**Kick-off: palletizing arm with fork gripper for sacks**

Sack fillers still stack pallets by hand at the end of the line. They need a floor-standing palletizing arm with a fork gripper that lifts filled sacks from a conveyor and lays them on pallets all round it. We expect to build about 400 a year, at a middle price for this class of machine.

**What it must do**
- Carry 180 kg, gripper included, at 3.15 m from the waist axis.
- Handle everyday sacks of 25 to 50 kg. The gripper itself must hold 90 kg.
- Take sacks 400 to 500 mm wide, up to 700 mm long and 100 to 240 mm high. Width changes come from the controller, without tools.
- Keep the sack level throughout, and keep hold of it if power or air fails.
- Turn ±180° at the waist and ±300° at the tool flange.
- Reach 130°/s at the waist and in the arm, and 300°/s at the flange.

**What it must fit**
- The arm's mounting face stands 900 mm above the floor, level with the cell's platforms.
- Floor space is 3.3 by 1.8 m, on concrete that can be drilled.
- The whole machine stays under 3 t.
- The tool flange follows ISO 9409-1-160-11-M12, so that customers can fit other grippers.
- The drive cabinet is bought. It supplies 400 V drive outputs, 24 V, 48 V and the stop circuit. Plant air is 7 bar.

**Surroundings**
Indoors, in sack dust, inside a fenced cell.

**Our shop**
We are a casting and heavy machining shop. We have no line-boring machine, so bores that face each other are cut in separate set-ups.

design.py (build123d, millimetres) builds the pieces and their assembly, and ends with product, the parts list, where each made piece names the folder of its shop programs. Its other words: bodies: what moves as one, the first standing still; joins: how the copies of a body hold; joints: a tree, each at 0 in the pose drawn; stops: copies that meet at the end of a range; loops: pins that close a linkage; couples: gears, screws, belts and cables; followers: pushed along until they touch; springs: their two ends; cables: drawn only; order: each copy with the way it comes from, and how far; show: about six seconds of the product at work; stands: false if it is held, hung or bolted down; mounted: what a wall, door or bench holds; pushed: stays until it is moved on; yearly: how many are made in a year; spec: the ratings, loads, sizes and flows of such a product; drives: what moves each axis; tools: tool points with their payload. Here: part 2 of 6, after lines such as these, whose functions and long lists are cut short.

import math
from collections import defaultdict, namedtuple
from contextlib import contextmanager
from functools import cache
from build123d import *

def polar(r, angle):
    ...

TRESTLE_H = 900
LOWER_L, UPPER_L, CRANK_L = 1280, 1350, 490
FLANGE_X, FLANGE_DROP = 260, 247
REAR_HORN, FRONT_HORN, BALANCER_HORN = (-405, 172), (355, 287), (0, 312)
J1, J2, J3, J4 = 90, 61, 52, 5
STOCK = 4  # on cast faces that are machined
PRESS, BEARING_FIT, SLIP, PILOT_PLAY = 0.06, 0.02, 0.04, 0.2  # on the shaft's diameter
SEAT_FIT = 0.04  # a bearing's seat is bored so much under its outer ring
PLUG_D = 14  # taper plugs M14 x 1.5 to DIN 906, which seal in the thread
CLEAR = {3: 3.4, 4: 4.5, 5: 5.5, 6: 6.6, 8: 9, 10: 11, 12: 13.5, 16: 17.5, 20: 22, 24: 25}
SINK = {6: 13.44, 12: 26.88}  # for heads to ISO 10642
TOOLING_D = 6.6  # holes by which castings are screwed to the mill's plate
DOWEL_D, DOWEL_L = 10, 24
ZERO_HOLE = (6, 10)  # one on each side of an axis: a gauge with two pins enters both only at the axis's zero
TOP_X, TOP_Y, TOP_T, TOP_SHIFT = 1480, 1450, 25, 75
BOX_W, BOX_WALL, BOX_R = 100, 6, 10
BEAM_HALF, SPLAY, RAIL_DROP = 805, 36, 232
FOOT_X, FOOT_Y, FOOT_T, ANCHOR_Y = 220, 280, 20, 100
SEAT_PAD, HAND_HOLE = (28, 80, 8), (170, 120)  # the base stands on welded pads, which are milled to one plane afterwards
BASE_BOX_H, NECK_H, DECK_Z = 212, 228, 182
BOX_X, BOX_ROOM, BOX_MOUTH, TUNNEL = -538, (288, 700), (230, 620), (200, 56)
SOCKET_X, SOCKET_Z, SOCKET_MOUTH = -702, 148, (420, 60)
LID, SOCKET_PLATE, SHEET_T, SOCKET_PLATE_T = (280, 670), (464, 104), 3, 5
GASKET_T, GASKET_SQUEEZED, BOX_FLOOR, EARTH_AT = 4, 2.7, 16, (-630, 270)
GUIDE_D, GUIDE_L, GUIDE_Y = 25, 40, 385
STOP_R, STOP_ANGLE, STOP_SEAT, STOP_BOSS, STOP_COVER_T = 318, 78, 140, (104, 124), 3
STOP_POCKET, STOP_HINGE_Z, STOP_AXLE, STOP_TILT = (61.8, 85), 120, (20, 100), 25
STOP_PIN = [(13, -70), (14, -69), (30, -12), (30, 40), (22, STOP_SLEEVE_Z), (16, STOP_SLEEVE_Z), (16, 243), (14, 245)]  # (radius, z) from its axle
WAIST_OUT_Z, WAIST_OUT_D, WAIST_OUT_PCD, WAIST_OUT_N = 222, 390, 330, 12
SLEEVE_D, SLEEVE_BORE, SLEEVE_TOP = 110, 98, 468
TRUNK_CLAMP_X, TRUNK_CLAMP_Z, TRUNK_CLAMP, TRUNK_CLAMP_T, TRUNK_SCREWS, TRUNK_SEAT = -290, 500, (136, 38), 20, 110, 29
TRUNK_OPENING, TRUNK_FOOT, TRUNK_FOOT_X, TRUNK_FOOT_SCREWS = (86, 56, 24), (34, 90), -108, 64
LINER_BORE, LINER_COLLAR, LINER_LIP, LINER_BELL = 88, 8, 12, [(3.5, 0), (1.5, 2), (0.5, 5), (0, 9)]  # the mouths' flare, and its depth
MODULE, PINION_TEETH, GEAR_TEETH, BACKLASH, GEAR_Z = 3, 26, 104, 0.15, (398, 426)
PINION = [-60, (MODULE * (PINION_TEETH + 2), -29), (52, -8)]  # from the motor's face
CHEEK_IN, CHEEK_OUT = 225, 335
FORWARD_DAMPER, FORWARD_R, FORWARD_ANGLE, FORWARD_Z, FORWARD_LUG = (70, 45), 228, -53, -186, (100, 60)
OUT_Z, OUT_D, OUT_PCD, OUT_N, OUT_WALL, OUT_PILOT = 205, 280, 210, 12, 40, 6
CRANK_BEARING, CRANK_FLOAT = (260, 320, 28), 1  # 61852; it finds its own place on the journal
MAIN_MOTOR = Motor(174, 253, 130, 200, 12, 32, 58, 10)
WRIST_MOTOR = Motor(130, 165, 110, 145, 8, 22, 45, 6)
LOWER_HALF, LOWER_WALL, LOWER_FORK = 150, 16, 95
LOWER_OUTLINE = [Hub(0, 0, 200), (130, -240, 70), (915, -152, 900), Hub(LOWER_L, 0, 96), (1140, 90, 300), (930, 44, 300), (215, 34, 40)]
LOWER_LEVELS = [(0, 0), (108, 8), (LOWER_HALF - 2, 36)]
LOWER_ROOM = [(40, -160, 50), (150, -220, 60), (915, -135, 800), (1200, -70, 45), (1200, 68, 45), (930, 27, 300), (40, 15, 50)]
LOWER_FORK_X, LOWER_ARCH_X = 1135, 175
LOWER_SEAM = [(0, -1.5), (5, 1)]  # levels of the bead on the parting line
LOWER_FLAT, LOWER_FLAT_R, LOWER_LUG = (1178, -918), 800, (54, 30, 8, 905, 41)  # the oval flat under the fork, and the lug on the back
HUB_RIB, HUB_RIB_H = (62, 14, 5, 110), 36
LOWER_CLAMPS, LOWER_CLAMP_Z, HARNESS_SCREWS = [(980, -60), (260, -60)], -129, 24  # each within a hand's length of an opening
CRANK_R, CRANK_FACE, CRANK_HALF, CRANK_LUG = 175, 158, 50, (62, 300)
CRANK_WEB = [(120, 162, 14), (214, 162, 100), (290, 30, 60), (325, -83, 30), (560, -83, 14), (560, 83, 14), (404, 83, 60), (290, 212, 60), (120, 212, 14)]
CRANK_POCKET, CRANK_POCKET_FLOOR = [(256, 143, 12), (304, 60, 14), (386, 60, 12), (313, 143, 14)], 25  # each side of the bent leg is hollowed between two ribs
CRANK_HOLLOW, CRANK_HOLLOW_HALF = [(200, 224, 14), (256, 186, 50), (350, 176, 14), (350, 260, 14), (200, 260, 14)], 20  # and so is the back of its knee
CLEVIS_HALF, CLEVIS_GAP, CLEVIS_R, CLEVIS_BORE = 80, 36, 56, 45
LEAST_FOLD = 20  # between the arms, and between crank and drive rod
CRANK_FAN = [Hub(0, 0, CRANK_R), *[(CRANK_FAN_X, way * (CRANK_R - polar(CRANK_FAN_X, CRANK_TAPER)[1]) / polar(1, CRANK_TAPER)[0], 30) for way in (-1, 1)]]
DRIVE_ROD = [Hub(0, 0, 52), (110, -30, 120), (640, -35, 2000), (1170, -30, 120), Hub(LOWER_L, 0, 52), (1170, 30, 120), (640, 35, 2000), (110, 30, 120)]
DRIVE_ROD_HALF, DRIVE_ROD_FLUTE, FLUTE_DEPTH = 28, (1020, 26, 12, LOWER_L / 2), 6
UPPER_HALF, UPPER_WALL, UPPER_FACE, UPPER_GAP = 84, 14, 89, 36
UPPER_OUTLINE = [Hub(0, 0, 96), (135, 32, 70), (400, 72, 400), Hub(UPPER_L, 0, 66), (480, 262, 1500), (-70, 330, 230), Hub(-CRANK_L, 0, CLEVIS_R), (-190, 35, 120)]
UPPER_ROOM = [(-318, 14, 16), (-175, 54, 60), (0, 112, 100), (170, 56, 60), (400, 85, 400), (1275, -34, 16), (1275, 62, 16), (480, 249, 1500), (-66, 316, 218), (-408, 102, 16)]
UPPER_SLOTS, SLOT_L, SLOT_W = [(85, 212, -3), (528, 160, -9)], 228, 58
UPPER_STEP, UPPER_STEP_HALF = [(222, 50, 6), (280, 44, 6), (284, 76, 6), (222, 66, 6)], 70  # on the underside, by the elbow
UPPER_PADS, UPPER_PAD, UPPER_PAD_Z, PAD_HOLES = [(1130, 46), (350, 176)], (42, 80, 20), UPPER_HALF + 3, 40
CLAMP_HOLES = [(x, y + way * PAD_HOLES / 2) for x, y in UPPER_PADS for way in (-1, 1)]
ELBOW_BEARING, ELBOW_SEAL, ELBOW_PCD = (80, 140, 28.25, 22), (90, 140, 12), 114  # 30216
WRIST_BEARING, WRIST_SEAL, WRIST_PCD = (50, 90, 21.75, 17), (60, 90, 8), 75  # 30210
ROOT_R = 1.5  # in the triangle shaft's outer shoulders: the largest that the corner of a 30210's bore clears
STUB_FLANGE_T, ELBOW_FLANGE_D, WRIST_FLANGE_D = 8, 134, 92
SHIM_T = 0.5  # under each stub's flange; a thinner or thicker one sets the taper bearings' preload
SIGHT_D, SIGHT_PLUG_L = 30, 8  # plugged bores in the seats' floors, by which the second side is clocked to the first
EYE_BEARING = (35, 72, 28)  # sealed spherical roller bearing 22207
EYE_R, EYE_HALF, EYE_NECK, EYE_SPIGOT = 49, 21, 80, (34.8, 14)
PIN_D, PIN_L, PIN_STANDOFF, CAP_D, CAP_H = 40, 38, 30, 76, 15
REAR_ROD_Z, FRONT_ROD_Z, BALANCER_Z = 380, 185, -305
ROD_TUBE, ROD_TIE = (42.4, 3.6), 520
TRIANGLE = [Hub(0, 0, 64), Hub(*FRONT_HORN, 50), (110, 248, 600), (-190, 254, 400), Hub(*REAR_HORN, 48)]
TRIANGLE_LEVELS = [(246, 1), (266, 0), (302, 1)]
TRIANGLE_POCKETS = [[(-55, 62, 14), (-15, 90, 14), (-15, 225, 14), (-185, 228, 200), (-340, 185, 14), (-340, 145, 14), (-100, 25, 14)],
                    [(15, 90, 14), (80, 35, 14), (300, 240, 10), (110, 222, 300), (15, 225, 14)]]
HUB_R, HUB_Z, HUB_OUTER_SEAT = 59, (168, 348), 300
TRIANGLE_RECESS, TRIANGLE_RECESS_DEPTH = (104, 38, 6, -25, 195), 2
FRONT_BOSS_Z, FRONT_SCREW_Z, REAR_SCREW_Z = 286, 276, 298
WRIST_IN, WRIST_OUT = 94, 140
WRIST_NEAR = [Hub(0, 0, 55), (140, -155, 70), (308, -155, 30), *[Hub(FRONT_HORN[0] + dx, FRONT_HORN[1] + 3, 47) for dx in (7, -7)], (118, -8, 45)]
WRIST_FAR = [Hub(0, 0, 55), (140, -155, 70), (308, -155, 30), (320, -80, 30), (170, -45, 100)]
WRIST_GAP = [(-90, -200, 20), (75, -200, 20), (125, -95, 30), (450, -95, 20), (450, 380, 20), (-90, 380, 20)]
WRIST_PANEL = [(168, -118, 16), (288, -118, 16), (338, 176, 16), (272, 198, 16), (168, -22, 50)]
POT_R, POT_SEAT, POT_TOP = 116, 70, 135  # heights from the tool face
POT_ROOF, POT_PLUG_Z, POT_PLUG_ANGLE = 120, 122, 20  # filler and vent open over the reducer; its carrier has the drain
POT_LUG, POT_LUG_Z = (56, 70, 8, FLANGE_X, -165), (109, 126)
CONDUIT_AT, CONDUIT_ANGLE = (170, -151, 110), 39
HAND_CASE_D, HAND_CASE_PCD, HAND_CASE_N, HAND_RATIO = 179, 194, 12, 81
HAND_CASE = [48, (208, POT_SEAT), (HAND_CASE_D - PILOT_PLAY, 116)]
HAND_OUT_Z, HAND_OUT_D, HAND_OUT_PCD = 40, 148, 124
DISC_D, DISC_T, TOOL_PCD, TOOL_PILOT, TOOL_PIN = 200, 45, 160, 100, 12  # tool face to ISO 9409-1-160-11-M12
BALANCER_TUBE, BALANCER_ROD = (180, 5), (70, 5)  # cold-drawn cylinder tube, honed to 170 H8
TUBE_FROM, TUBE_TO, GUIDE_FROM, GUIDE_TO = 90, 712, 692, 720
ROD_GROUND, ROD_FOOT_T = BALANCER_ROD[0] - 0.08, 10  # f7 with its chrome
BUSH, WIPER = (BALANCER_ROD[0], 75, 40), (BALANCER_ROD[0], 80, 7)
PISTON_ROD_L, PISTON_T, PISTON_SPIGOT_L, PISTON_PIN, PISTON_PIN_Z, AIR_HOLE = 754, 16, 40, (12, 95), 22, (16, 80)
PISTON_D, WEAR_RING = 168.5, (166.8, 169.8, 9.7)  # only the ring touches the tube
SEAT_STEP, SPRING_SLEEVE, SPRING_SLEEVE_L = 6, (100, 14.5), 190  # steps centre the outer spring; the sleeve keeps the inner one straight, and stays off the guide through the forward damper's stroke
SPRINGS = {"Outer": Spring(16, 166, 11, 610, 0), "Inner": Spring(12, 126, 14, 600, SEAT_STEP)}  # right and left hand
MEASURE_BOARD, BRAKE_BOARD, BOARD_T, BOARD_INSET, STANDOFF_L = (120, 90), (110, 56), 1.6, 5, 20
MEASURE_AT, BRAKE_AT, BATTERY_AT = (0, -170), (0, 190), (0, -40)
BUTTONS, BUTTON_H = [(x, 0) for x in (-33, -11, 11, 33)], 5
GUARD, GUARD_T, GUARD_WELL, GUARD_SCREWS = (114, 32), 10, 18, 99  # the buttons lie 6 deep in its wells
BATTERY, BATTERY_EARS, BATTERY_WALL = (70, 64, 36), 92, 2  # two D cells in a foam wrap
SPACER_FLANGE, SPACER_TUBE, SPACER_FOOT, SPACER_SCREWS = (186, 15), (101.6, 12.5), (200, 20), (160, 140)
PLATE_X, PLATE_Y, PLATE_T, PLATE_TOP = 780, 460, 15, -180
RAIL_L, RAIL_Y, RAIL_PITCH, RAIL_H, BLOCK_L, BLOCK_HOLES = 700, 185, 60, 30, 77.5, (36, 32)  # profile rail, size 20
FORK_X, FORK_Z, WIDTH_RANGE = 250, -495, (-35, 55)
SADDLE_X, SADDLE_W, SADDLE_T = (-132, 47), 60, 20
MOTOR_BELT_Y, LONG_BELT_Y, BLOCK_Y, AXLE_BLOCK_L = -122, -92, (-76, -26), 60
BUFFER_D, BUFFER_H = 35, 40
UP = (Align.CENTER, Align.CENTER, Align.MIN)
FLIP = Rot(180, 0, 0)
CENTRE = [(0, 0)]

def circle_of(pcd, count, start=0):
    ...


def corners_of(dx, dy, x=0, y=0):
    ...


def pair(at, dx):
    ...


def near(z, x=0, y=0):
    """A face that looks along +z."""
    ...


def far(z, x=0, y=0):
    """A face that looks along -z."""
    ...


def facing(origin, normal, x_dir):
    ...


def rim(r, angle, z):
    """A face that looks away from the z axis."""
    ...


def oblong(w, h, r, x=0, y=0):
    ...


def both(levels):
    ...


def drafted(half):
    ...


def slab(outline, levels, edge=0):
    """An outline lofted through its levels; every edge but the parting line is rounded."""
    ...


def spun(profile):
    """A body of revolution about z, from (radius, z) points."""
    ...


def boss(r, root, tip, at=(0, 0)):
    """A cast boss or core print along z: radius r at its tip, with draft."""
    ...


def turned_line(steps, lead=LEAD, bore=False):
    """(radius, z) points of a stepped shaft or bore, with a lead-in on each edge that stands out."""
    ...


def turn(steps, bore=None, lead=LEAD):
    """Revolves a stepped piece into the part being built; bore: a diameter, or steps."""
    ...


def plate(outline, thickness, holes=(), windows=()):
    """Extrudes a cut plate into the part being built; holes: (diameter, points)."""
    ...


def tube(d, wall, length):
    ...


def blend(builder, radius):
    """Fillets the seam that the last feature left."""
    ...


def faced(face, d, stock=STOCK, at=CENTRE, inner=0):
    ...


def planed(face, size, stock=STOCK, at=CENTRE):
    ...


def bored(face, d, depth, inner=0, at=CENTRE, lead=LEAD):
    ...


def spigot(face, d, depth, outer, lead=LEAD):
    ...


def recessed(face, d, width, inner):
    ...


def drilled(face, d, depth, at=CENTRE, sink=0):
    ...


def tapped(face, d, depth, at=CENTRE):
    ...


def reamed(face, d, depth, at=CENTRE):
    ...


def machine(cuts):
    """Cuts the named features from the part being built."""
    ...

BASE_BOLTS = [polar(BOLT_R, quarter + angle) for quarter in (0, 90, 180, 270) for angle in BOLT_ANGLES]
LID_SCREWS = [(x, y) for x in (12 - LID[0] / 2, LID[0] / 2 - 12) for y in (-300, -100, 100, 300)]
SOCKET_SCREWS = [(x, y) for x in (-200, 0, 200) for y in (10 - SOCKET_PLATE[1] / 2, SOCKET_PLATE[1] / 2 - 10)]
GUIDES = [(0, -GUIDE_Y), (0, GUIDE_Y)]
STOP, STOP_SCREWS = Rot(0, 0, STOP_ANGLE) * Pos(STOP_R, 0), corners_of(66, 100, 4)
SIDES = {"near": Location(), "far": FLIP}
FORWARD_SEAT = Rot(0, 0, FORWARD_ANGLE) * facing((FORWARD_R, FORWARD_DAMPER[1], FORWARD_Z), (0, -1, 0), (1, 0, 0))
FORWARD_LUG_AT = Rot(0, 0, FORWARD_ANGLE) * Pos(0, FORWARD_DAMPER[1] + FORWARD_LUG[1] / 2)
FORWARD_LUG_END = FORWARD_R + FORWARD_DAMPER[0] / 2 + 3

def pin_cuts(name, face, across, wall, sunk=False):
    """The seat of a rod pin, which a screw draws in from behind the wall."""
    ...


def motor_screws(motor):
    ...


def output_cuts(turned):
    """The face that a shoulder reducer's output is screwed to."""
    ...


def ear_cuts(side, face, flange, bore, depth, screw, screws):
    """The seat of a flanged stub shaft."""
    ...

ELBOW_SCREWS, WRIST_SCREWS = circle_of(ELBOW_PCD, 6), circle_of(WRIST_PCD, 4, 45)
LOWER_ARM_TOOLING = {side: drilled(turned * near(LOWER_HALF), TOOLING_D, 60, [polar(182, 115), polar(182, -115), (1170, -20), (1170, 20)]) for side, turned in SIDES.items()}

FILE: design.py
LOWER_ARM_CUTS = {
    **output_cuts(FLIP),
    "damper thread": tapped(FORWARD_SEAT, 12, 24),
    "shoulder zero hole": reamed(FORWARD_LUG_AT * rim(FORWARD_LUG_END, 0, FORWARD_Z), *ZERO_HOLE),
    **ear_cuts("far", far(-LOWER_HALF, LOWER_L), ELBOW_FLANGE_D, ELBOW_SEAL[0], LOWER_HALF - LOWER_FORK + 1, 8, ELBOW_SCREWS),
    "crank bearing seat": bored(near(LOWER_HALF), CRANK_BEARING[1] - SEAT_FIT, CRANK_BEARING[2], 290),
    **ear_cuts("near", near(LOWER_HALF, LOWER_L), ELBOW_FLANGE_D, ELBOW_SEAL[0], LOWER_HALF - LOWER_FORK + 1, 8, ELBOW_SCREWS),
    "clamp screw holes": drilled(far(2 - LOWER_HALF), CLEAR[6], LOWER_WALL + 5, [hole for x, y in LOWER_CLAMPS for hole in pair((x, -y), HARNESS_SCREWS)]),
}


@cache
def lower_arm_skin():
    with BuildPart() as skin:
        add(slab(LOWER_OUTLINE, both(LOWER_LEVELS), 28))
        add(boss(190, 60, LOWER_HALF))
        add(boss(172, -60, -OUT_Z - OUT_PILOT - STOCK))
        blend(skin, 16)
        add([boss(ELBOW_FLANGE_D / 2 + 3, way * 100, way * (LOWER_HALF + STOCK), (LOWER_L, 0)) for way in (-1, 1)])
        blend(skin, 3)
        lug = oblong(FORWARD_LUG[0] + 40, FORWARD_LUG[1], 8, FORWARD_LUG_END - FORWARD_LUG[0] / 2 - 20)
        add(FORWARD_LUG_AT * slab(lug, [(-136, 0), (-OUT_Z, 0)]))
        add(FORWARD_LUG_AT * slab(oblong(FORWARD_LUG[0] - 20, FORWARD_LUG[1], 8, FORWARD_LUG_END - FORWARD_LUG[0] / 2 + 10), [(-136, 0), (4 - CHEEK_IN, 0)]))
        add(slab(LOWER_OUTLINE, both(LOWER_SEAM)))
        add([boss(LOWER_FLAT_R, way * LOWER_FORK, 0, LOWER_FLAT) for way in (-1, 1)], mode=Mode.SUBTRACT)
        add(slab(oblong(*LOWER_LUG), drafted(LOWER_FORK), 4))
    return skin.part


@cache
def lower_arm_core():
    with BuildPart() as core:
        add(slab(LOWER_ROOM, both([(0, 0), (100, 7), (LOWER_HALF - 2 - LOWER_WALL, 29)]), 12))
        add(slab([(-250, -300, 80), (LOWER_ARCH_X, -300, 80), (LOWER_ARCH_X, 0, 200), (60, 250, 80), (-250, 250, 80)], drafted(100), 70))  # the arch between the hubs
        add(slab([(LOWER_FORK_X - 80, -220, 24), (1430, -220, 24), (1430, 150, 24), (LOWER_FORK_X - 95, 150, 24), (LOWER_FORK_X + 10, 10, 60), (LOWER_FORK_X + 10, -60, 24), (LOWER_FORK_X - 80, -60, 24)], drafted(LOWER_FORK), 18))
        add(slab(oblong(260, 130, 30, 110, 187), drafted(45), 10))  # clears the folded drive rod
        add(boss(149, 0, LOWER_HALF + 60))
        add(boss(128, 0, OUT_WALL + STOCK - OUT_Z))
        add(boss(68, -100, -OUT_Z - 70))
        add([boss(26, -LOWER_HALF, LOWER_CLAMP_Z, at) for at in LOWER_CLAMPS], mode=Mode.SUBTRACT)
        rib = slab(oblong(*HUB_RIB), [(OUT_WALL - OUT_Z, 0), (OUT_WALL - OUT_Z + HUB_RIB_H, 1)], 3)
        add([Rot(0, 0, angle) * rib for angle in (60, 180, 300)], mode=Mode.SUBTRACT)
    return core.part


def make_lower_arm():
    with BuildPart() as arm:
        add(lower_arm_skin())
        add(lower_arm_core(), mode=Mode.SUBTRACT)
        machine(LOWER_ARM_TOOLING | LOWER_ARM_CUTS)
    return arm.part


def clevis_cuts(x):
    return {name: cut for side, turned in SIDES.items() for name, cut in (
        (f"{side} clevis face", faced(turned * near(CLEVIS_HALF, x), CAP_D + 4)),
        (f"{side} clevis bore", bored(turned * near(CLEVIS_HALF, x), CLEVIS_BORE, CLEVIS_HALF - CLEVIS_GAP + 4)))}


CRANK_END = LOWER_HALF - CRANK_BEARING[2]
EDGEWISE = Rot(90, 0, 0)  # the crank is parted on its XZ plane
CRANK_TOOLING = {"tooling holes": drilled(near(OUT_Z + 12), TOOLING_D, 63, [(0, -270), (0, -200), (268, 88), (268, -88)])}  # in the lug and in the web's idle corners
CRANK_CUTS = {
    **output_cuts(Location()),
    **clevis_cuts(CRANK_L),
    "journal end": faced(far(CRANK_END), 282, 6, inner=226),
    "bearing journal": spigot(far(CRANK_END), CRANK_BEARING[0] + BEARING_FIT, CRANK_BEARING[2] + CRANK_FLOAT, 301),
    "crank zero hole": reamed(rim(CRANK_LUG[1], -90, 186), *ZERO_HOLE),
}


def crank_layer(z):
    """The crank's room from a height up to its hub's face, with draft."""
    top = OUT_Z + OUT_PILOT + 5.5
    return EDGEWISE * slab(oblong(640, top - z, 8, 0, (top + z) / 2), drafted(200))


@cache
def crank_skin():
    with BuildPart() as skin:
        add(EDGEWISE * slab(CRANK_WEB, drafted(CRANK_HALF), 10))
        with BuildSketch(Plane.XY.offset(-100)):
            SlotCenterPoint((0, 0), (CRANK_L, 0), 2 * CLEVIS_R)
        extrude(amount=400, mode=Mode.INTERSECT)
        add(slab(CRANK_FAN, [(0, 0), (300, 0)]) & crank_layer(CRANK_FACE))
        blend(skin, 12)
        add([EDGEWISE * slab(CRANK_POCKET, [(way * (CRANK_HALF + 1), 0), (way * CRANK_POCKET_FLOOR, 3)], 8) for way in (-1, 1)], mode=Mode.SUBTRACT)
        add(Solid.make_cylinder(CRANK_BEARING[0] / 2 + 8, 300) & crank_layer(CRANK_END - STOCK - 2))
        add(EDGEWISE * slab(oblong(CRANK_LUG[0] + 2, 46, 12, 0, 186), [(150, 0), (CRANK_LUG[1], 3)], 8))  # meets a damper
        blend(skin, 8)
    return skin.part


@cache
def crank_core():
    with BuildPart() as core:
        add(EDGEWISE * slab(oblong(370, 2 * CLEVIS_GAP + 2, 16, CRANK_L - 75), drafted(100)))
        bridge = Pos(CRANK_L, 0) * Rot(0, 0, LEAST_FOLD) * slab(oblong(160, 140, 12, -170, 108), [(-60, 0), (60, 0)])  # clear of the folded drive rod
        add(crank_skin() & bridge, mode=Mode.SUBTRACT)
        add(EDGEWISE * slab(CRANK_HOLLOW, drafted(CRANK_HOLLOW_HALF), 10))
        add(spun([(0, 40), (114, 40), (114, 160), (70, 160), (70, 290), (0, 290)]) & EDGEWISE * slab(oblong(300, 220, 8, 0, 165), drafted(130)))
    return core.part


def make_crank():
    with BuildPart() as crank:
        add(crank_skin())
        add(crank_core(), mode=Mode.SUBTRACT)
        machine(CRANK_TOOLING | CRANK_CUTS)
    return crank.part


def eye_cuts(half, at, cored=0):
    """A rod eye: the bearing lies between a shoulder and a circlip to DIN 472."""
    _, d, width = EYE_BEARING
    return {
        "eye face": faced(near(half), 88, STOCK, at, cored),
        "bearing seat": bored(near(half), d - SEAT_FIT, half + width / 2, cored, at),
        "shoulder bore": bored(near(-width / 2), d - 8, half - width / 2 + 3, cored, at, lead=0),
        "circlip groove": recessed(near(width / 2 + 2.65), 75, 2.65, d)._replace(at=at),
    }


DRIVE_ROD_TOOLING = {"tooling holes": drilled(near(DRIVE_ROD_HALF), TOOLING_D, 2 * DRIVE_ROD_HALF + 1, [(70, 0), (LOWER_L - 70, 0)])}
DRIVE_ROD_CUTS = eye_cuts(DRIVE_ROD_HALF - 2, [(0, 0), (LOWER_L, 0)])


@cache
def drive_rod_skin():
    with BuildPart() as skin:
        add(slab(DRIVE_ROD, drafted(DRIVE_ROD_HALF), 12))
        add([slab(oblong(*DRIVE_ROD_FLUTE), [(way * (DRIVE_ROD_HALF + 1), 0), (way * (DRIVE_ROD_HALF - FLUTE_DEPTH), 6)], 4) for way in (-1, 1)], mode=Mode.SUBTRACT)
    return skin.part


def make_drive_rod():
    with BuildPart() as rod:
        add(drive_rod_skin())
        machine(DRIVE_ROD_TOOLING | DRIVE_ROD_CUTS)
    return rod.part


EYE_END = facing((EYE_NECK + EYE_SPIGOT[1], 0, 0), (1, 0, 0), (0, 1, 0))
ROD_EYE_CUTS = {**eye_cuts(EYE_HALF - 1, CENTRE, 56), "spigot end": faced(EYE_END, 64), "tube spigot": spigot(EYE_END, *EYE_SPIGOT, 76)}


@cache
def rod_eye_skin():
    end = EYE_NECK + EYE_SPIGOT[1] + 2
    with BuildPart() as skin:
        add(Rot(0, 0, 180) * spun([(0, -EYE_HALF), (EYE_R - 0.5, -EYE_HALF), (EYE_R, 0), (EYE_R - 0.5, EYE_HALF + 1), (0, EYE_HALF + 1)]))
        fillet([skin.edges().sort_by(Axis.Z)[k] for k in (0, -1)], 3)
        add(Rot(0, 90, 0) * spun([(0, 38), (16, 38), (17, 50), (25, EYE_NECK - 8), (25, EYE_NECK + 2), (21, end), (0, end + 2)]))
        blend(skin, 3)
        add([boss(28, way * 30, 0) for way in (-1, 1)], mode=Mode.SUBTRACT)
    return skin.part


def make_rod_eye():
    with BuildPart() as eye:
        add(rod_eye_skin())
        machine(ROD_EYE_CUTS)
    return eye.part


# ======== Upper arm, triangle and wrist housing
def seat_depth(bearing, seal):
    return seal[2] + 1 + bearing[2]


def pivot_cuts(name, face, bearing, seal, cored=0):
    """A blind seat for a taper bearing behind its seal."""
    depth = seat_depth(bearing, seal)
    return {f"{name} face": faced(face, bearing[1] + 36, inner=cored),
            f"{name} bearing seat": bored(face, bearing[1] - SEAT_FIT, depth, cored),
            f"{name} relief": faced(face * near(-depth - 2), bearing[1] - 16, 9 if cored else 2),
            f"{name} sight bore": bored(face * near(-depth - 2), SIGHT_D, UPPER_FACE - depth - UPPER_GAP - 1)}


UPPER_ARM_TOOLING = {"pilots": drilled(near(UPPER_PAD_Z), TOOLING_D, 23, CLAMP_HOLES), "far pilots": drilled(far(-UPPER_PAD_Z), TOOLING_D, 23, [(x, -y) for x, y in CLAMP_HOLES])}
UPPER_ARM_CUTS = {
    **clevis_cuts(-CRANK_L),
    **{name: cut for side, turned in SIDES.items() for name, cut in {
        **pivot_cuts(f"{side} elbow", turned * near(UPPER_FACE), ELBOW_BEARING, ELBOW_SEAL, ELBOW_BEARING[1] - 12),
        **pivot_cuts(f"{side} wrist", turned * near(UPPER_FACE, UPPER_L), WRIST_BEARING, WRIST_SEAL)}.items()},
    **{f"equipment threads {k + 1}": tapped(pilot.face, 12, UPPER_WALL + 7, pilot.at) for k, pilot in enumerate(UPPER_ARM_TOOLING.values())},
    "clamp screw holes": drilled(far(-UPPER_PAD_Z), CLEAR[6], UPPER_WALL + 5, [hole for x, y in UPPER_PADS for hole in pair((x, -y), HARNESS_SCREWS)]),
}


@cache
def upper_arm_skin():
    with BuildPart() as skin:
        add(slab(UPPER_OUTLINE, drafted(UPPER_HALF), 20))
        add(slab(UPPER_STEP, drafted(UPPER_STEP_HALF), 3))
        for way in (-1, 1):
            add([boss(r, way * 40, way * (UPPER_FACE + STOCK), (x, 0)) for x, r in ((0, 86), (UPPER_L, 58))])
            blend(skin, 4)
            add(boss(ELBOW_BEARING[1] / 2 - 6, way * 100, way * 54), mode=Mode.SUBTRACT)
            add([slab(oblong(*UPPER_PAD, *at), [(way * (UPPER_HALF - 3), -3), (way * UPPER_PAD_Z, 1)]) for at in UPPER_PADS])
    return skin.part


@cache
def upper_arm_core():
    with BuildPart() as core:
        add(slab(UPPER_ROOM, drafted(UPPER_HALF - UPPER_WALL), 10))
        add(slab([(-110, -150, 20), (210, -150, 20), (210, 150, 20), (-175, 150, 20), (-175, 48, 20), (-110, -25, 20)], drafted(UPPER_GAP), 10))  # the cables cross the elbow here
        add(slab(oblong(230, 300, 40, UPPER_L + 20), drafted(UPPER_GAP), 25))  # the wrist's fork, with a wide radius at its root against fatigue
        add(slab([(-600, -110, 20), (-250, -110, 20), (-345, 20, 40), (-480, 150, 20), (-600, 150, 20)], drafted(CLEVIS_GAP), 10))
        for x, y, angle in UPPER_SLOTS:
            add(Pos(x, y) * Rot(0, 0, angle) * slab(oblong(SLOT_L + 3, SLOT_W + 3, SLOT_W / 2), drafted(UPPER_HALF + 40)))
    return core.part


def make_upper_arm():
    with BuildPart() as arm:
        add(upper_arm_skin())
        add(upper_arm_core(), mode=Mode.SUBTRACT)
        machine(UPPER_ARM_CUTS)
    return arm.part


TRIANGLE_PARTING = TRIANGLE_LEVELS[1][0]
REAR_WALL, FRONT_WALL = REAR_ROD_Z - PIN_STANDOFF - REAR_SCREW_Z, FRONT_SCREW_Z - FRONT_ROD_Z - PIN_STANDOFF
TRIANGLE_TOOLING = {"tooling holes": drilled(near(TRIANGLE_LEVELS[-1][0]), TOOLING_D, 36, [(-300, 165), (50, 100), (215, 200)])}
TRIANGLE_CUTS = {
    "outer hub face": faced(near(HUB_Z[1]), 120, inner=68),
    "outer bearing seat": bored(near(HUB_Z[1]), WRIST_BEARING[1] - SEAT_FIT, HUB_Z[1] - HUB_OUTER_SEAT, 66),
    **pin_cuts("rear", near(REAR_ROD_Z - PIN_STANDOFF, *REAR_HORN), 100, REAR_WALL),
    "front screw seat": faced(near(FRONT_SCREW_Z, *FRONT_HORN), 34, FRONT_BOSS_Z - FRONT_SCREW_Z),
    "inner hub face": faced(far(HUB_Z[0]), 120, inner=68),
    "inner bearing seat": bored(far(HUB_Z[0]), WRIST_BEARING[1] - SEAT_FIT, seat_depth(WRIST_BEARING, WRIST_SEAL), 66),
    **pin_cuts("front", far(FRONT_ROD_Z + PIN_STANDOFF, *FRONT_HORN), 100, FRONT_WALL),
}


@cache
def triangle_skin():
    with BuildPart() as skin:
        add(slab(TRIANGLE, TRIANGLE_LEVELS, 10))
        with Locations(Pos(150, 150, TRIANGLE_LEVELS[-1][0]) * Rot(0, 0, 20) * Rot(0, 6, 0)):
            Box(800, 800, 80, align=UP, mode=Mode.SUBTRACT)  # the front corner falls toward its rod
        add([slab(pocket, [(240, 0), (TRIANGLE_PARTING, 2)], 6) for pocket in TRIANGLE_POCKETS], mode=Mode.SUBTRACT)
        add(slab(oblong(*TRIANGLE_RECESS), [(TRIANGLE_LEVELS[-1][0] + 1, 0), (TRIANGLE_LEVELS[-1][0] - TRIANGLE_RECESS_DEPTH, 1)]), mode=Mode.SUBTRACT)
        add([boss(HUB_R - 2, TRIANGLE_PARTING, z) for z in (HUB_Z[0] - STOCK, HUB_Z[1] + STOCK)])
        blend(skin, 8)
        add(boss(41, TRIANGLE_PARTING, REAR_ROD_Z - PIN_STANDOFF + STOCK, REAR_HORN))
        blend(skin, 8)
        add(boss(43, TRIANGLE_PARTING, FRONT_ROD_Z + PIN_STANDOFF - STOCK, FRONT_HORN))
        blend(skin, 8)
        add(boss(30, TRIANGLE_PARTING, FRONT_BOSS_Z, FRONT_HORN))
        blend(skin, 8)
    return skin.part


@cache
def triangle_core():
    with BuildPart() as cores:
        add(spun([(0, HUB_Z[0] - 50), (35, HUB_Z[0] - 50), (38, TRIANGLE_PARTING), (35, HUB_Z[1] + 50), (0, HUB_Z[1] + 50)]))
        add(Pos(*REAR_HORN) * spun([(0, 190), (22, 190), (24, TRIANGLE_PARTING), (22, REAR_SCREW_Z), (0, REAR_SCREW_Z)]))
    return cores.part


def make_triangle():
    with BuildPart() as triangle:
        add(triangle_skin())
        add(triangle_core(), mode=Mode.SUBTRACT)
        machine(TRIANGLE_TOOLING | TRIANGLE_CUTS)
    return triangle.part


HAND = Pos(FLANGE_X, -FLANGE_DROP) * Rot(-90, 0, 0)  # the tool face, as the wrist housing sees it
HAND_SCREWS = circle_of(HAND_CASE_PCD, HAND_CASE_N, 180 / HAND_CASE_N)
WRIST_PLUGS = {use: HAND * rim(POT_R, way * POT_PLUG_ANGLE, POT_PLUG_Z) for use, way in (("filler", -1), ("vent", 1))}
WRIST_WALL, LOCK_SCREW = FRONT_ROD_Z - PIN_STANDOFF - WRIST_IN, (8, 20)
CONDUIT_SEAT = Pos(*CONDUIT_AT) * Rot(90, 0, 0) * Rot(0, 0, CONDUIT_ANGLE - 90)


def ear_tops(r):
    return [rim(r, 90, way * (WRIST_IN + WRIST_OUT) / 2) for way in (1, -1)]


BRACKET_SCREWS = [(335, 110), (345, 170)]

WRIST_HOUSING_CUTS = {
    **ear_cuts("near", near(WRIST_OUT), WRIST_FLANGE_D, WRIST_SEAL[0], WRIST_OUT - WRIST_IN + 1, 6, WRIST_SCREWS),
    **pin_cuts("horn", near(FRONT_ROD_Z - PIN_STANDOFF, *FRONT_HORN), 110, WRIST_WALL, sunk=True),  # the upper arm sweeps past this screw's head
    **ear_cuts("far", far(-WRIST_OUT), WRIST_FLANGE_D, WRIST_SEAL[0], WRIST_OUT - WRIST_IN + 1, 6, WRIST_SCREWS),
    "reducer face": faced(HAND * far(POT_SEAT), HAND_CASE[1][0] + 4, inner=160),
    "reducer seat": bored(HAND * far(POT_SEAT), HAND_CASE_D, POT_ROOF - POT_SEAT, 40),
    "reducer threads": tapped(HAND * far(POT_SEAT), 8, 20, HAND_SCREWS),
    "motor face": planed(HAND * near(POT_TOP), (310, WRIST_MOTOR.square + 4), 20),
    "motor pilot": bored(HAND * near(POT_TOP), WRIST_MOTOR.pilot, 6, 40),
    "motor threads": tapped(HAND * near(POT_TOP), 8, 21, motor_screws(WRIST_MOTOR)),
    "bracket threads": tapped(far(WRIST_IN), 8, 16, [(x, -y) for x, y in BRACKET_SCREWS]),
    "conduit clamp seat": faced(CONDUIT_SEAT, 32),
    "conduit clamp thread": tapped(CONDUIT_SEAT, 8, 16),
    **{f"oil {use}": tapped(face, PLUG_D, 48) for use, face in WRIST_PLUGS.items()},
    **{f"{side} lock screw thread": tapped(face, LOCK_SCREW[0], 26) for side, face in zip(SIDES, ear_tops(53))},
    "flange zero hole": reamed(HAND * rim(POT_LUG_Z[1], -90, POT_SEAT - 12), *ZERO_HOLE),
}
WRIST_HOUSING_TOOLING = {
    "through the horn": drilled(near(WRIST_OUT), TOOLING_D, 50, [(200, 10), (290, 150), (290, -30)]),
    "through the floor": drilled(HAND * near(160), TOOLING_D, 72, corners_of(22, 158, -107)),
}


def between(low, high):
    """The wrist's room between two heights over the tool face, with draft."""
    return slab(oblong(400, high - low, 10, FLANGE_X, (low + high) / 2 - FLANGE_DROP), drafted(130))


@cache
def wrist_housing_skin():
    with BuildPart() as skin:
        add(slab(WRIST_NEAR, [(0, 0), (WRIST_OUT - 2, 3)], 12))
        add(slab(WRIST_FAR, [(0, 0), (2 - WRIST_OUT, 3)], 12))
        add(slab(WRIST_PANEL, [(WRIST_OUT, 0), (WRIST_OUT - 12, 6)], 5), mode=Mode.SUBTRACT)
        add(HAND * Solid.make_cylinder(POT_R, 300) & between(POT_SEAT - STOCK, POT_TOP + 12))
        add([boss(WRIST_FLANGE_D / 2 + 2, way * 100, way * (WRIST_OUT + STOCK)) for way in (-1, 1)])
        add(boss(45, 100, FRONT_ROD_Z - PIN_STANDOFF + STOCK, FRONT_HORN))
        blend(skin, 8)
        add(slab(oblong(*POT_LUG), [(0, 0), (POT_LUG_Z[1], 2.5)], 4))
    return skin.part


@cache
def wrist_housing_core():
    with BuildPart() as core:
        add(slab(WRIST_GAP, drafted(WRIST_IN), 8))
        r, roof = HAND_CASE_D / 2 - STOCK, POT_ROOF - STOCK
        add(HAND * spun([(0, 0), (r, 0), (r, roof), (25, roof), (25, 200), (0, 200)]) & between(20, 190))
        add(slab(oblong(POT_LUG[0] + 12, 44, 4, FLANGE_X, POT_SEAT - FLANGE_DROP - 24), [(0, 0), (POT_LUG_Z[0], 0)]))  # the print behind the lug
    return core.part


def make_wrist_housing():
    with BuildPart() as housing:
        add(wrist_housing_skin())
        add(wrist_housing_core(), mode=Mode.SUBTRACT)
        machine(WRIST_HOUSING_TOOLING | WRIST_HOUSING_CUTS)
    return housing.part


# ======== Turned pieces of the arm, hidden but for their flanges and caps
def stub_steps(face, bearing, seal, flange):
    """A stub shaft: bearing journal, seal land through the ear, and flange."""
    shoulder = UPPER_FACE - seal[2] - 1
    return [shoulder - bearing[2] + 2, (bearing[0] + BEARING_FIT, shoulder), (seal[0] - SLIP, face + SHIM_T), (flange, face + SHIM_T + STUB_FLANGE_T)]


def end_thread(z, d=8, depth=22):
    return {"end thread": tapped(near(z), d, depth)}


ELBOW_STUB = stub_steps(LOWER_HALF, ELBOW_BEARING, ELBOW_SEAL, ELBOW_FLANGE_D)
ELBOW_STUB_CUTS = {"screw holes": drilled(near(ELBOW_STUB[-1][1]), CLEAR[8], STUB_FLANGE_T + 1, ELBOW_SCREWS)}
LOCK_NUT_Z, LOCK_THREAD = HUB_OUTER_SEAT + WRIST_BEARING[2], (WRIST_BEARING[0], 1.5)
TRIANGLE_SHAFT = [*ELBOW_STUB, (WRIST_SEAL[0] - SLIP, HUB_Z[0] + WRIST_SEAL[2] + 1), (WRIST_BEARING[0] - BEARING_FIT, LOCK_NUT_Z - 4), (LOCK_THREAD[0] - SLIP, LOCK_NUT_Z + 14)]
TRIANGLE_ROOTS = [(d / 2, z) for (_, z), (d, _) in zip(TRIANGLE_SHAFT[3:5], TRIANGLE_SHAFT[4:])]  # (radius, z) of the corners that the rods' pull bends
JOURNAL, RING_HALF, COLLAR_D = EYE_BEARING[0] - BEARING_FIT, EYE_BEARING[2] / 2, CLEVIS_BORE - SLIP
BALANCER_SHAFT = [*ELBOW_STUB, (64, -BALANCER_Z - 24), (COLLAR_D, -BALANCER_Z - RING_HALF), (JOURNAL, RING_HALF - BALANCER_Z - 0.5)]
WRIST_SHAFT = stub_steps(WRIST_OUT, WRIST_BEARING, WRIST_SEAL, WRIST_FLANGE_D)
WRIST_SHAFT_CUTS = {"screw holes": drilled(near(WRIST_SHAFT[-1][1]), CLEAR[6], STUB_FLANGE_T + 1, WRIST_SCREWS, sink=SINK[6])}
ROD_PIN = [-PIN_L, (PIN_D + PRESS, 0), (58, 7), (COLLAR_D, PIN_STANDOFF - RING_HALF), (JOURNAL, PIN_STANDOFF + RING_HALF - 0.5)]
ROD_PIN_CUTS = {**end_thread(ROD_PIN[-1][1]), "draw thread": tapped(far(-PIN_L), 12, 24)}
CAP_BOSS, CAP_SEAT = 9.5, 6.5
ROD_CAP, ROD_CAP_BORE = [0, (COLLAR_D, CAP_BOSS), (CAP_D, CAP_H)], [0, (CLEAR[8], CAP_SEAT), (15, CAP_H)]
CLEVIS_PIN = [-CLEVIS_HALF - 6, (58, -CLEVIS_HALF), (COLLAR_D, -RING_HALF), (JOURNAL, CLEVIS_HALF - CAP_BOSS - 0.5)]
CLEVIS_SLEEVE = [RING_HALF, (COLLAR_D, CLEVIS_HALF - CAP_BOSS)]
HUB_CAP = [-9, (WRIST_BEARING[1] - SEAT_FIT + PRESS, 0), (108, 5)]
GUIDE_SLEEVE, GUIDE_SLEEVE_BORE = [-GUIDE_L / 2 - SEAT_PAD[2], (GUIDE_D + PRESS, 0), (GUIDE_D - PILOT_PLAY, GUIDE_L / 2)], 12
CABLE_SLEEVE = [DECK_Z - 5, (SLEEVE_D + 8, DECK_Z), (SLEEVE_D + PRESS, WAIST_OUT_Z), (SLEEVE_D - SLIP, SLEEVE_TOP)]
CABLE_LINER = [CABLE_SLEEVE[0] - LINER_LIP, (SLEEVE_BORE - 0.5, SLEEVE_TOP - 30), (SLEEVE_BORE + PRESS, SLEEVE_TOP), (SLEEVE_D - 2, SLEEVE_TOP + LINER_COLLAR)]
LINER_WAY = [(LINER_BORE / 2 + flare, end + way * depth) for end, way in ((CABLE_LINER[0], 1), (CABLE_LINER[-1][1], -1)) for flare, depth in LINER_BELL[::way]]
TOOL_DISC, TOOL_DISC_BORE = [0, (DISC_D, 34), (DISC_D - 16, DISC_T)], [0, (TOOL_PILOT, 8), (60, HAND_OUT_Z), (HAND_OUT_D, DISC_T)]
TOOL_SCREWS, TOOL_DOWEL = circle_of(TOOL_PCD, 6, 30), [polar(TOOL_PCD / 2, 0)]
DISC_SCREWS, DISC_DOWEL, DISC_SEAT = circle_of(HAND_OUT_PCD, 6, 15), [polar(HAND_OUT_PCD / 2, 15)], 12
TOOL_DISC_TOOLING = {"tooling holes": drilled(far(0), TOOLING_D, DISC_T + 1, TOOL_SCREWS[::2])}
TOOL_DISC_CUTS = {
    "counterbores": faced(far(DISC_SEAT), 18, DISC_SEAT, DISC_SCREWS),
    "screw holes": drilled(far(DISC_SEAT), CLEAR[10], HAND_OUT_Z - DISC_SEAT + 1, DISC_SCREWS),
    "tool threads": tapped(far(0), 12, 24, circle_of(TOOL_PCD, 12)[1:]),
    "tool dowel hole": reamed(far(0), TOOL_PIN, DOWEL_L / 2 + 1, TOOL_DOWEL),
    "flange zero hole": reamed(rim(DISC_D / 2, -90, 27), *ZERO_HOLE),
    "reducer dowel hole": reamed(near(HAND_OUT_Z), DOWEL_D, DOWEL_L / 2 + 1, DISC_DOWEL),
}


def turned_piece(steps, bore=None, cuts=None):
    with BuildPart() as piece:
        turn(steps, bore)
        machine(cuts or {})
    return piece.part


def make_triangle_shaft():
    with BuildPart() as shaft:
        turn(TRIANGLE_SHAFT)
        circles = shaft.edges().filter_by(GeomType.CIRCLE)
        fillet([e for e in circles for root in TRIANGLE_ROOTS if math.dist((e.radius, e.arc_center.Z), root) < 0.01], ROOT_R)
        machine(ELBOW_STUB_CUTS)
    return shaft.part


def make_balancer_shaft():
    return turned_piece(BALANCER_SHAFT, cuts=ELBOW_STUB_CUTS | end_thread(BALANCER_SHAFT[-1][1]))


def make_wrist_shaft():
    return turned_piece(WRIST_SHAFT, cuts=WRIST_SHAFT_CUTS)


def shim(outside, bore, screw, screws):
    with BuildPart() as piece:
        turn([0, (outside, SHIM_T)], bore + 1, lead=0)
        with Locations(*screws):
            Hole(CLEAR[screw] / 2)
    return piece.part


def make_elbow_shim():
    return shim(ELBOW_FLANGE_D, ELBOW_SEAL[0], 8, ELBOW_SCREWS)


def make_wrist_shim():
    return shim(WRIST_FLANGE_D, WRIST_SEAL[0], 6, WRIST_SCREWS)


STOP_PIN_CUTS = {"axle hole": drilled(facing((max(STOP_PIN)[0], 0, 0), (1, 0, 0), (0, 1, 0)), STOP_AXLE[0] + 0.5, 2 * max(STOP_PIN)[0] + 1)}


def make_stop_pin():
    with BuildPart() as pin:
        with BuildSketch(Plane.XZ):
            Polygon((0, STOP_PIN[0][1]), *STOP_PIN, (0, STOP_PIN[-1][1]), align=None)
        revolve(axis=Axis.Z)
        machine(STOP_PIN_CUTS)
    return pin.part


def make_rod_pin():
    return turned_piece(ROD_PIN, cuts=ROD_PIN_CUTS)


def make_rod_cap():
    return turned_piece(ROD_CAP, ROD_CAP_BORE)


def make_clevis_pin():
    return turned_piece(CLEVIS_PIN, cuts=end_thread(CLEVIS_PIN[-1][1]))


def make_clevis_sleeve():
    return turned_piece(CLEVIS_SLEEVE, EYE_BEARING[0])


def make_hub_cap():
    return turned_piece(HUB_CAP)


def make_guide_sleeve():
    return turned_piece(GUIDE_SLEEVE, GUIDE_SLEEVE_BORE)


def make_cable_sleeve():
    return turned_piece(CABLE_SLEEVE, SLEEVE_BORE)


def make_cable_liner():
    with BuildPart() as liner:
        with BuildSketch(Plane.XZ):
            Polygon(*turned_line(CABLE_LINER), *LINER_WAY[::-1], align=None)
        revolve(axis=Axis.Z)
    return liner.part


def make_tool_disc():
    return turned_piece(TOOL_DISC, TOOL_DISC_BORE, TOOL_DISC_TOOLING | TOOL_DISC_CUTS)


def gear_face(teeth):
    """Involute teeth of 20 degrees, one on +x."""
    pitch = MODULE * teeth / 2
    base, root, tip = pitch * math.cos(math.radians(20)), pitch - 1.25 * MODULE, pitch + MODULE
    involute = lambda r: math.tan(a := math.acos(min(1, base / r))) - a
    half = lambda r: math.degrees((math.pi * MODULE / 2 - BACKLASH) / (2 * pitch) + involute(pitch) - involute(r))
    radii = [root + (tip - root) * k / 5 for k in range(6)]
    with BuildLine() as outline:
        for k in range(teeth):
            angle = 360 * k / teeth
            for way in (-1, 1):
                Spline(*[polar(r, angle + way * half(r)) for r in radii])
            CenterArc((0, 0), tip, angle - half(tip), 2 * half(tip))
            CenterArc((0, 0), root, angle + half(root), 360 / teeth - 2 * half(root))
    return Face(outline.wire())


PINION_KEYWAY = MAIN_MOTOR.shaft / 2 + 3.3  # DIN 6885


def make_waist_pinion():
    with BuildPart() as pinion:
        turn(PINION, MAIN_MOTOR.shaft)
        extrude(Pos(0, 0, PINION[0] - 1) * gear_face(PINION_TEETH), 60, dir=(0, 0, 1), mode=Mode.INTERSECT)
        with Locations((PINION_KEYWAY / 2, 0)):
            Box(PINION_KEYWAY, MAIN_MOTOR.key, 200, mode=Mode.SUBTRACT)
    return pinion.part


# ======== Levelling rods and balancer
def tube_piece(size, length, cuts=None):
    with BuildPart() as piece:
        tube(*size, length)
        machine(cuts or {})
    return piece.part


def make_rear_tube():
    return tube_piece(ROD_TUBE, LOWER_L - 2 * EYE_NECK)


def make_front_tube():
    return tube_piece(ROD_TUBE, UPPER_L - 2 * EYE_NECK)


def radial(z):
    return [rim(BALANCER_TUBE[0] / 2, 60 * k, z) for k in range(6)]


def cross_holes(d):
    """The piston pin's seat, and the way by which the air passes the piston."""
    return {"pin hole": reamed(rim(d / 2, 0, PISTON_PIN_Z), PISTON_PIN[0], d + 1), "air hole": drilled(rim(d / 2, 0, AIR_HOLE[1]), AIR_HOLE[0], d + 1)}


BALANCER_BORE = BALANCER_TUBE[0] - 2 * BALANCER_TUBE[1]
BALANCER_FIT, GUIDE_SCREW_Z = BALANCER_BORE - PILOT_PLAY, (GUIDE_FROM + TUBE_TO) / 2 - 2
ROD_BORE, EYE_SOCKET = BALANCER_ROD[0] - 2 * BALANCER_ROD[1], EYE_SPIGOT[0] + PILOT_PLAY
OUTER_SEAT, INNER_SEAT = (spring.outside - 2 * spring.wire - 1 for spring in SPRINGS.values())
BALANCER_HEAD = [EYE_NECK, (BALANCER_TUBE[0], TUBE_FROM), (BALANCER_FIT, TUBE_FROM + 10)]
BALANCER_HEAD_CUTS = {"nipple and breather threads": tapped(far(EYE_NECK), 6, 22, circle_of(136, 2, 90))}
BALANCER_GUIDE = [GUIDE_FROM - SEAT_STEP - 20, (INNER_SEAT, GUIDE_FROM - SEAT_STEP), (OUTER_SEAT, GUIDE_FROM), (BALANCER_FIT, TUBE_TO), (BALANCER_TUBE[0], GUIDE_TO)]
BALANCER_GUIDE_BORE = [BALANCER_GUIDE[0], (BUSH[1], GUIDE_TO - WIPER[2]), (WIPER[1], GUIDE_TO)]
ROD_FOOT = [-12, (ROD_BORE - 0.4, 0), (BALANCER_ROD[0], ROD_FOOT_T)]
PISTON, PISTON_BORE = [-PISTON_T, (PISTON_D, 0), (OUTER_SEAT, SEAT_STEP), (ROD_BORE - 0.3, SEAT_STEP + PISTON_SPIGOT_L)], 32
RING_GROOVE = (WEAR_RING[0], -13, -3)  # diameter, from, to
PISTON_CUTS = {"pin hole": drilled(rim(ROD_BORE / 2, 0, SEAT_STEP + PISTON_PIN_Z), PISTON_PIN[0] + 0.2, ROD_BORE + 1)}
PISTON_ROD_CUTS, SPRING_SLEEVE_CUTS = cross_holes(BALANCER_ROD[0]), cross_holes(SPRING_SLEEVE[0])
BALANCER_TUBE_CUTS = {f"screw hole {k + 1}": drilled(face, CLEAR[8], BALANCER_TUBE[1] + 2) for k, face in enumerate(radial(GUIDE_SCREW_Z - TUBE_FROM))}
BALANCER_GUIDE_CUTS = {f"thread {k + 1}": tapped(face, 8, 23) for k, face in enumerate(radial(GUIDE_SCREW_Z))}


def make_balancer_tube():
    return tube_piece(BALANCER_TUBE, TUBE_TO - TUBE_FROM, BALANCER_TUBE_CUTS)


def make_balancer_head():
    return turned_piece(BALANCER_HEAD, EYE_SOCKET, BALANCER_HEAD_CUTS)


def make_balancer_guide():
    return turned_piece(BALANCER_GUIDE, BALANCER_GUIDE_BORE, BALANCER_GUIDE_CUTS)


def make_piston():
    floor, start, end = RING_GROOVE
    with BuildPart() as piston:
        turn(PISTON, PISTON_BORE)
        with BuildSketch(Plane.XY.offset(start)):
            Circle(PISTON_D)
            Circle(floor / 2, mode=Mode.SUBTRACT)
        extrude(amount=end - start, mode=Mode.SUBTRACT)
        machine(PISTON_CUTS)
    return piston.part


def make_piston_rod():
    return tube_piece((ROD_GROUND, (ROD_GROUND - ROD_BORE) / 2), PISTON_ROD_L, PISTON_ROD_CUTS)


def make_rod_foot():
    return turned_piece(ROD_FOOT, EYE_SOCKET)


def make_spring_sleeve():
    return tube_piece(SPRING_SLEEVE, SPRING_SLEEVE_L, SPRING_SLEEVE_CUTS)


def balancer_length(j2):
    return math.dist(polar(LOWER_L, 90 - j2), BALANCER_HORN)


PISTON_AT = balancer_length(J2) - EYE_NECK - ROD_FOOT_T - PISTON_ROD_L - SEAT_STEP


def fitted_length(spring):
    return GUIDE_FROM - PISTON_AT - 2 * spring.seat


def coil(spring):
    return tube_piece((spring.outside, spring.wire), fitted_length(spring))


def make_outer_spring():
    return coil(SPRINGS["Outer"])


def make_inner_spring():
    return coil(SPRINGS["Inner"])


# ======== Trestle
TOP_Z = TRESTLE_H - SEAT_PAD[2] - TOP_T
BEAM_Z, FRAME_Y, MITRE = TOP_Z - BOX_W / 2, (TOP_Y - BOX_W) / 2, (90 - SPLAY) / 2
KNEE_X = BEAM_HALF - BOX_W / 2 * math.tan(math.radians(MITRE))
LEG_L = (BEAM_Z - FOOT_T) / math.cos(math.radians(SPLAY))
RAIL_HALF = KNEE_X + (BEAM_Z - TRESTLE_H + RAIL_DROP) * math.tan(math.radians(SPLAY)) - BOX_W / 2 / math.cos(math.radians(SPLAY))
BOX_CUTS = {  # from, to, and the mitre at each
    "beam": (-KNEE_X, KNEE_X, -MITRE, MITRE),
    "rail": (-RAIL_HALF, RAIL_HALF, SPLAY, -SPLAY),
    "leg": (0, LEG_L, -MITRE, SPLAY),
    "tie": (BOX_W / 2 - FRAME_Y, FRAME_Y - BOX_W / 2, 0, 0),
}
TRESTLE_TOP_CUTS = {"bolt threads": tapped(Rot(0, 0, -J1) * near(TOP_T), 24, TOP_T + 7, BASE_BOLTS), "guide sleeve seats": reamed(Rot(0, 0, -J1) * near(TOP_T), GUIDE_D, TOP_T + 1, GUIDES)}
ANCHORS = [(0, -ANCHOR_Y), (0, ANCHOR_Y)]


def box_tube(start, end, start_mitre, end_mitre):
    with BuildPart() as piece:
        with BuildSketch(Plane.YZ.offset(start - BOX_W)):
            RectangleRounded(BOX_W, BOX_W, BOX_R)
            RectangleRounded(BOX_W - 2 * BOX_WALL, BOX_W - 2 * BOX_WALL, BOX_R - BOX_WALL, mode=Mode.SUBTRACT)
        extrude(amount=end - start + 2 * BOX_W)
        split(bisect_by=Plane((start, 0, 0), z_dir=polar(1, -start_mitre)))
        split(bisect_by=Plane((end, 0, 0), z_dir=polar(-1, -end_mitre)))
    return piece.part


def make_trestle_beam():
    return box_tube(*BOX_CUTS["beam"])


def make_trestle_rail():
    return box_tube(*BOX_CUTS["rail"])


def make_trestle_leg():
    return box_tube(*BOX_CUTS["leg"])


def make_trestle_tie():
    return box_tube(*BOX_CUTS["tie"])


# A flat blank: holes are (diameter, points), windows are outlines.
Blank = namedtuple("Blank", "outline thickness holes windows", defaults=((), ()))


def flat_piece(blank, cuts=None):
    with BuildPart() as piece:
        plate(*blank)
        machine(cuts or {})
    return piece.part


TRESTLE_TOP = Blank(oblong(TOP_X, TOP_Y - 2 * BOX_R, 10, 0, TOP_SHIFT), TOP_T, (), [oblong(*HAND_HOLE, 40, *polar(TRUNK_CLAMP_X, -J1))])  # a hand hole under the trunk clamp
TRESTLE_PAD_CUTS = {"mounting face": faced(near(SEAT_PAD[2]), SEAT_PAD[1] + 8, inner=SEAT_PAD[0] - 4)}


def make_trestle_top():
    return flat_piece(TRESTLE_TOP, TRESTLE_TOP_CUTS)


def make_trestle_pad():
    bore, outside, height = SEAT_PAD
    return tube_piece((outside, (outside - bore) / 2), height + STOCK, TRESTLE_PAD_CUTS)


def make_trestle_foot():
    return flat_piece(Blank(oblong(FOOT_X, FOOT_Y, 15), FOOT_T, [(24, ANCHORS)]))


# ======== Covers and boards of the base
def board_holes(size, at=(0, 0)):
    return corners_of(size[0] - 2 * BOARD_INSET, size[1] - 2 * BOARD_INSET, *at)


STANDOFFS = board_holes(MEASURE_BOARD, MEASURE_AT) + board_holes(BRAKE_BOARD, BRAKE_AT)
BOOTS = [(BRAKE_AT[0] + x, BRAKE_AT[1] + y) for x, y in BUTTONS]
BATTERY_SCREWS = [(BATTERY_AT[0] + x, BATTERY_AT[1]) for x in (-BATTERY_EARS / 2, BATTERY_EARS / 2)]
# Each cable's inlet has a shell of its own size, so that no floor cable mates with another's.
SOCKETS = {"Power": (-110, (78, 36), (94, 32)), "Signal": (150, (20, 20), (28, 28)), "Tool": (60, (30, 30), (40, 40)), "Air": (-10, (30, 30), (40, 40))}  # x, cut-out, screws
SOCKET_PLATE_BLANK = Blank(oblong(*SOCKET_PLATE, 8), SOCKET_PLATE_T, [(CLEAR[6], SOCKET_SCREWS)], [oblong(*size, 4, x) for x, size, _ in SOCKETS.values()])
SOCKET_PLATE_CUTS = {"socket threads": tapped(near(SOCKET_PLATE_T), 4, SOCKET_PLATE_T + 2, [p for x, _, screws in SOCKETS.values() for p in corners_of(*screws, x)])}
LID_BLANK = Blank(oblong(*LID, 14), SHEET_T, [(CLEAR[6], LID_SCREWS), (12, BOOTS), (CLEAR[5], pair(BRAKE_AT, GUARD_SCREWS))])
LID_CUTS = {"standoff holes": drilled(near(SHEET_T), 4.2, SHEET_T + 1, STANDOFFS + BATTERY_SCREWS)}
GUARD_BLANK = Blank(oblong(*GUARD, 8), GUARD_T)
GUARD_CUTS = {"wells": drilled(near(GUARD_T), GUARD_WELL, GUARD_T + 1, BUTTONS), "threads": tapped(far(0), 5, GUARD_T + 2, pair((0, 0), GUARD_SCREWS))}
LID_GASKET = Blank(oblong(*LID, 14), GASKET_T, [(CLEAR[6], LID_SCREWS)], [oblong(*BOX_MOUTH, 20)])
SOCKET_GASKET = Blank(oblong(*SOCKET_PLATE, 8), GASKET_T, [(CLEAR[6], SOCKET_SCREWS)], [oblong(*SOCKET_MOUTH, 6)])


def make_lid():
    return flat_piece(LID_BLANK, LID_CUTS)


def make_button_guard():
    return flat_piece(GUARD_BLANK, GUARD_CUTS)


def make_stop_cover():
    return flat_piece(Blank(oblong(*STOP_BOSS, 10), STOP_COVER_T, [(CLEAR[6], STOP_SCREWS)], [oblong(STOP_POCKET[0] + 2, STOP_POCKET[1] + 6, 31)]))


def make_lid_gasket():
    return flat_piece(LID_GASKET)


def make_socket_plate():
    return flat_piece(SOCKET_PLATE_BLANK, SOCKET_PLATE_CUTS)


def make_socket_gasket():
    return flat_piece(SOCKET_GASKET)


def make_measurement_board():
    return flat_piece(Blank(oblong(*MEASURE_BOARD, 2), BOARD_T, [(3.2, board_holes(MEASURE_BOARD))]))


def make_brake_board():
    return flat_piece(Blank(oblong(*BRAKE_BOARD, 2), BOARD_T, [(3.2, board_holes(BRAKE_BOARD))]))


def trunk_jaw(*back):
    """Half of the opening lies in the edge along x; back: the corners behind it, on the right."""
    right = [(TRUNK_OPENING[0] / 2, TRUNK_OPENING[1] / 2, TRUNK_OPENING[2]), (TRUNK_OPENING[0] / 2, 0, 1), (TRUNK_CLAMP[0] / 2, 0, 2), (TRUNK_CLAMP[0] / 2, TRUNK_CLAMP[1], 2), *back]
    return Blank(right + [(-x, y, r) for x, y, r in right[::-1]], TRUNK_CLAMP_T)


TRUNK_CLAMP_BLANK, TRUNK_BRACKET = trunk_jaw(), trunk_jaw((TRUNK_FOOT[1] / 2, TRUNK_FOOT[0] / 2 - TRUNK_FOOT_X, 6))
TRUNK_SEAT_FACE, TRUNK_HOLES = facing((0, TRUNK_SEAT, TRUNK_CLAMP_T / 2), (0, 1, 0), (1, 0, 0)), pair((0, 0), TRUNK_SCREWS)
TRUNK_CLAMP_CUTS = {"counterbores": faced(TRUNK_SEAT_FACE, 15, TRUNK_CLAMP[1] - TRUNK_SEAT, TRUNK_HOLES), "screw holes": drilled(TRUNK_SEAT_FACE, CLEAR[8], TRUNK_SEAT + 0.5, TRUNK_HOLES)}
TRUNK_BRACKET_CUTS = {"screw holes": drilled(near(TRUNK_CLAMP_T), CLEAR[8], TRUNK_CLAMP_T + 1, pair((0, -TRUNK_FOOT_X), TRUNK_FOOT_SCREWS)),
                      "clamp threads": tapped(facing((0, 0, TRUNK_CLAMP_T / 2), (0, -1, 0), (1, 0, 0)), 8, 19, TRUNK_HOLES)}


def make_trunk_clamp():
    return flat_piece(TRUNK_CLAMP_BLANK, TRUNK_CLAMP_CUTS)


def make_trunk_bracket():
    return flat_piece(TRUNK_BRACKET, TRUNK_BRACKET_CUTS)


BRACKET_CLAMP = (428, 75)
HOSE_BRACKET = Blank([(318, 92, 6), (408, 92, 10), (408, -50, 12), (446, -50, 12), (446, 188, 20), (326, 188, 6)], 6, [(CLEAR[8], BRACKET_SCREWS), (CLEAR[6], [BRACKET_CLAMP])])


def make_hose_bracket():
    return flat_piece(HOSE_BRACKET)


# ======== Gripper frame
SPACER_HEAD, SPACER_BORE = [-SPACER_FLANGE[1], (SPACER_FLANGE[0], 0), (TOOL_PILOT - PILOT_PLAY, 6)], 70
SPACER_HEAD_CUTS = {"screw holes": drilled(near(0), CLEAR[12], SPACER_FLANGE[1] + 1, TOOL_SCREWS), "dowel hole": reamed(near(0), TOOL_PIN, SPACER_FLANGE[1] + 1, TOOL_DOWEL)}
SPACER_L = -PLATE_TOP - SPACER_FLANGE[1] - SPACER_FOOT[1]
FOOT_SCREWS = corners_of(*SPACER_SCREWS)
SPACER_FOOT_BLANK = Blank(oblong(SPACER_FOOT[0], SPACER_FOOT[0], 20), SPACER_FOOT[1], [(SPACER_BORE, CENTRE)])
SPACER_FOOT_CUTS = {
    "key holes": drilled(near(SPACER_FOOT[1]), 22, SPACER_FOOT[1] + 1, TOOL_SCREWS),  # the key passes through them to the head's screws
    "threads": tapped(near(SPACER_FOOT[1]), 12, SPACER_FOOT[1] + 4, FOOT_SCREWS),
}


def make_spacer_head():
    return turned_piece(SPACER_HEAD, SPACER_BORE, SPACER_HEAD_CUTS)


def make_spacer_tube():
    return tube_piece(SPACER_TUBE, SPACER_L)


def make_spacer_foot():
    return flat_piece(SPACER_FOOT_BLANK, SPACER_FOOT_CUTS)


RAIL_HOLES = [(RAIL_PITCH * (k - 5.5), 0) for k in range(12)]
BLOCK_MID, BLOCK_W, BLOCK_SCREWS = sum(BLOCK_Y) / 2, BLOCK_Y[1] - BLOCK_Y[0], 40
STAND_Y = MOTOR_BELT_Y + 30
INNER_BUFFER_X, OUTER_BUFFER_X = (FORK_X + end + x + way * BUFFER_D / 2 for end, x, way in zip(WIDTH_RANGE, SADDLE_X, (-1, 1)))
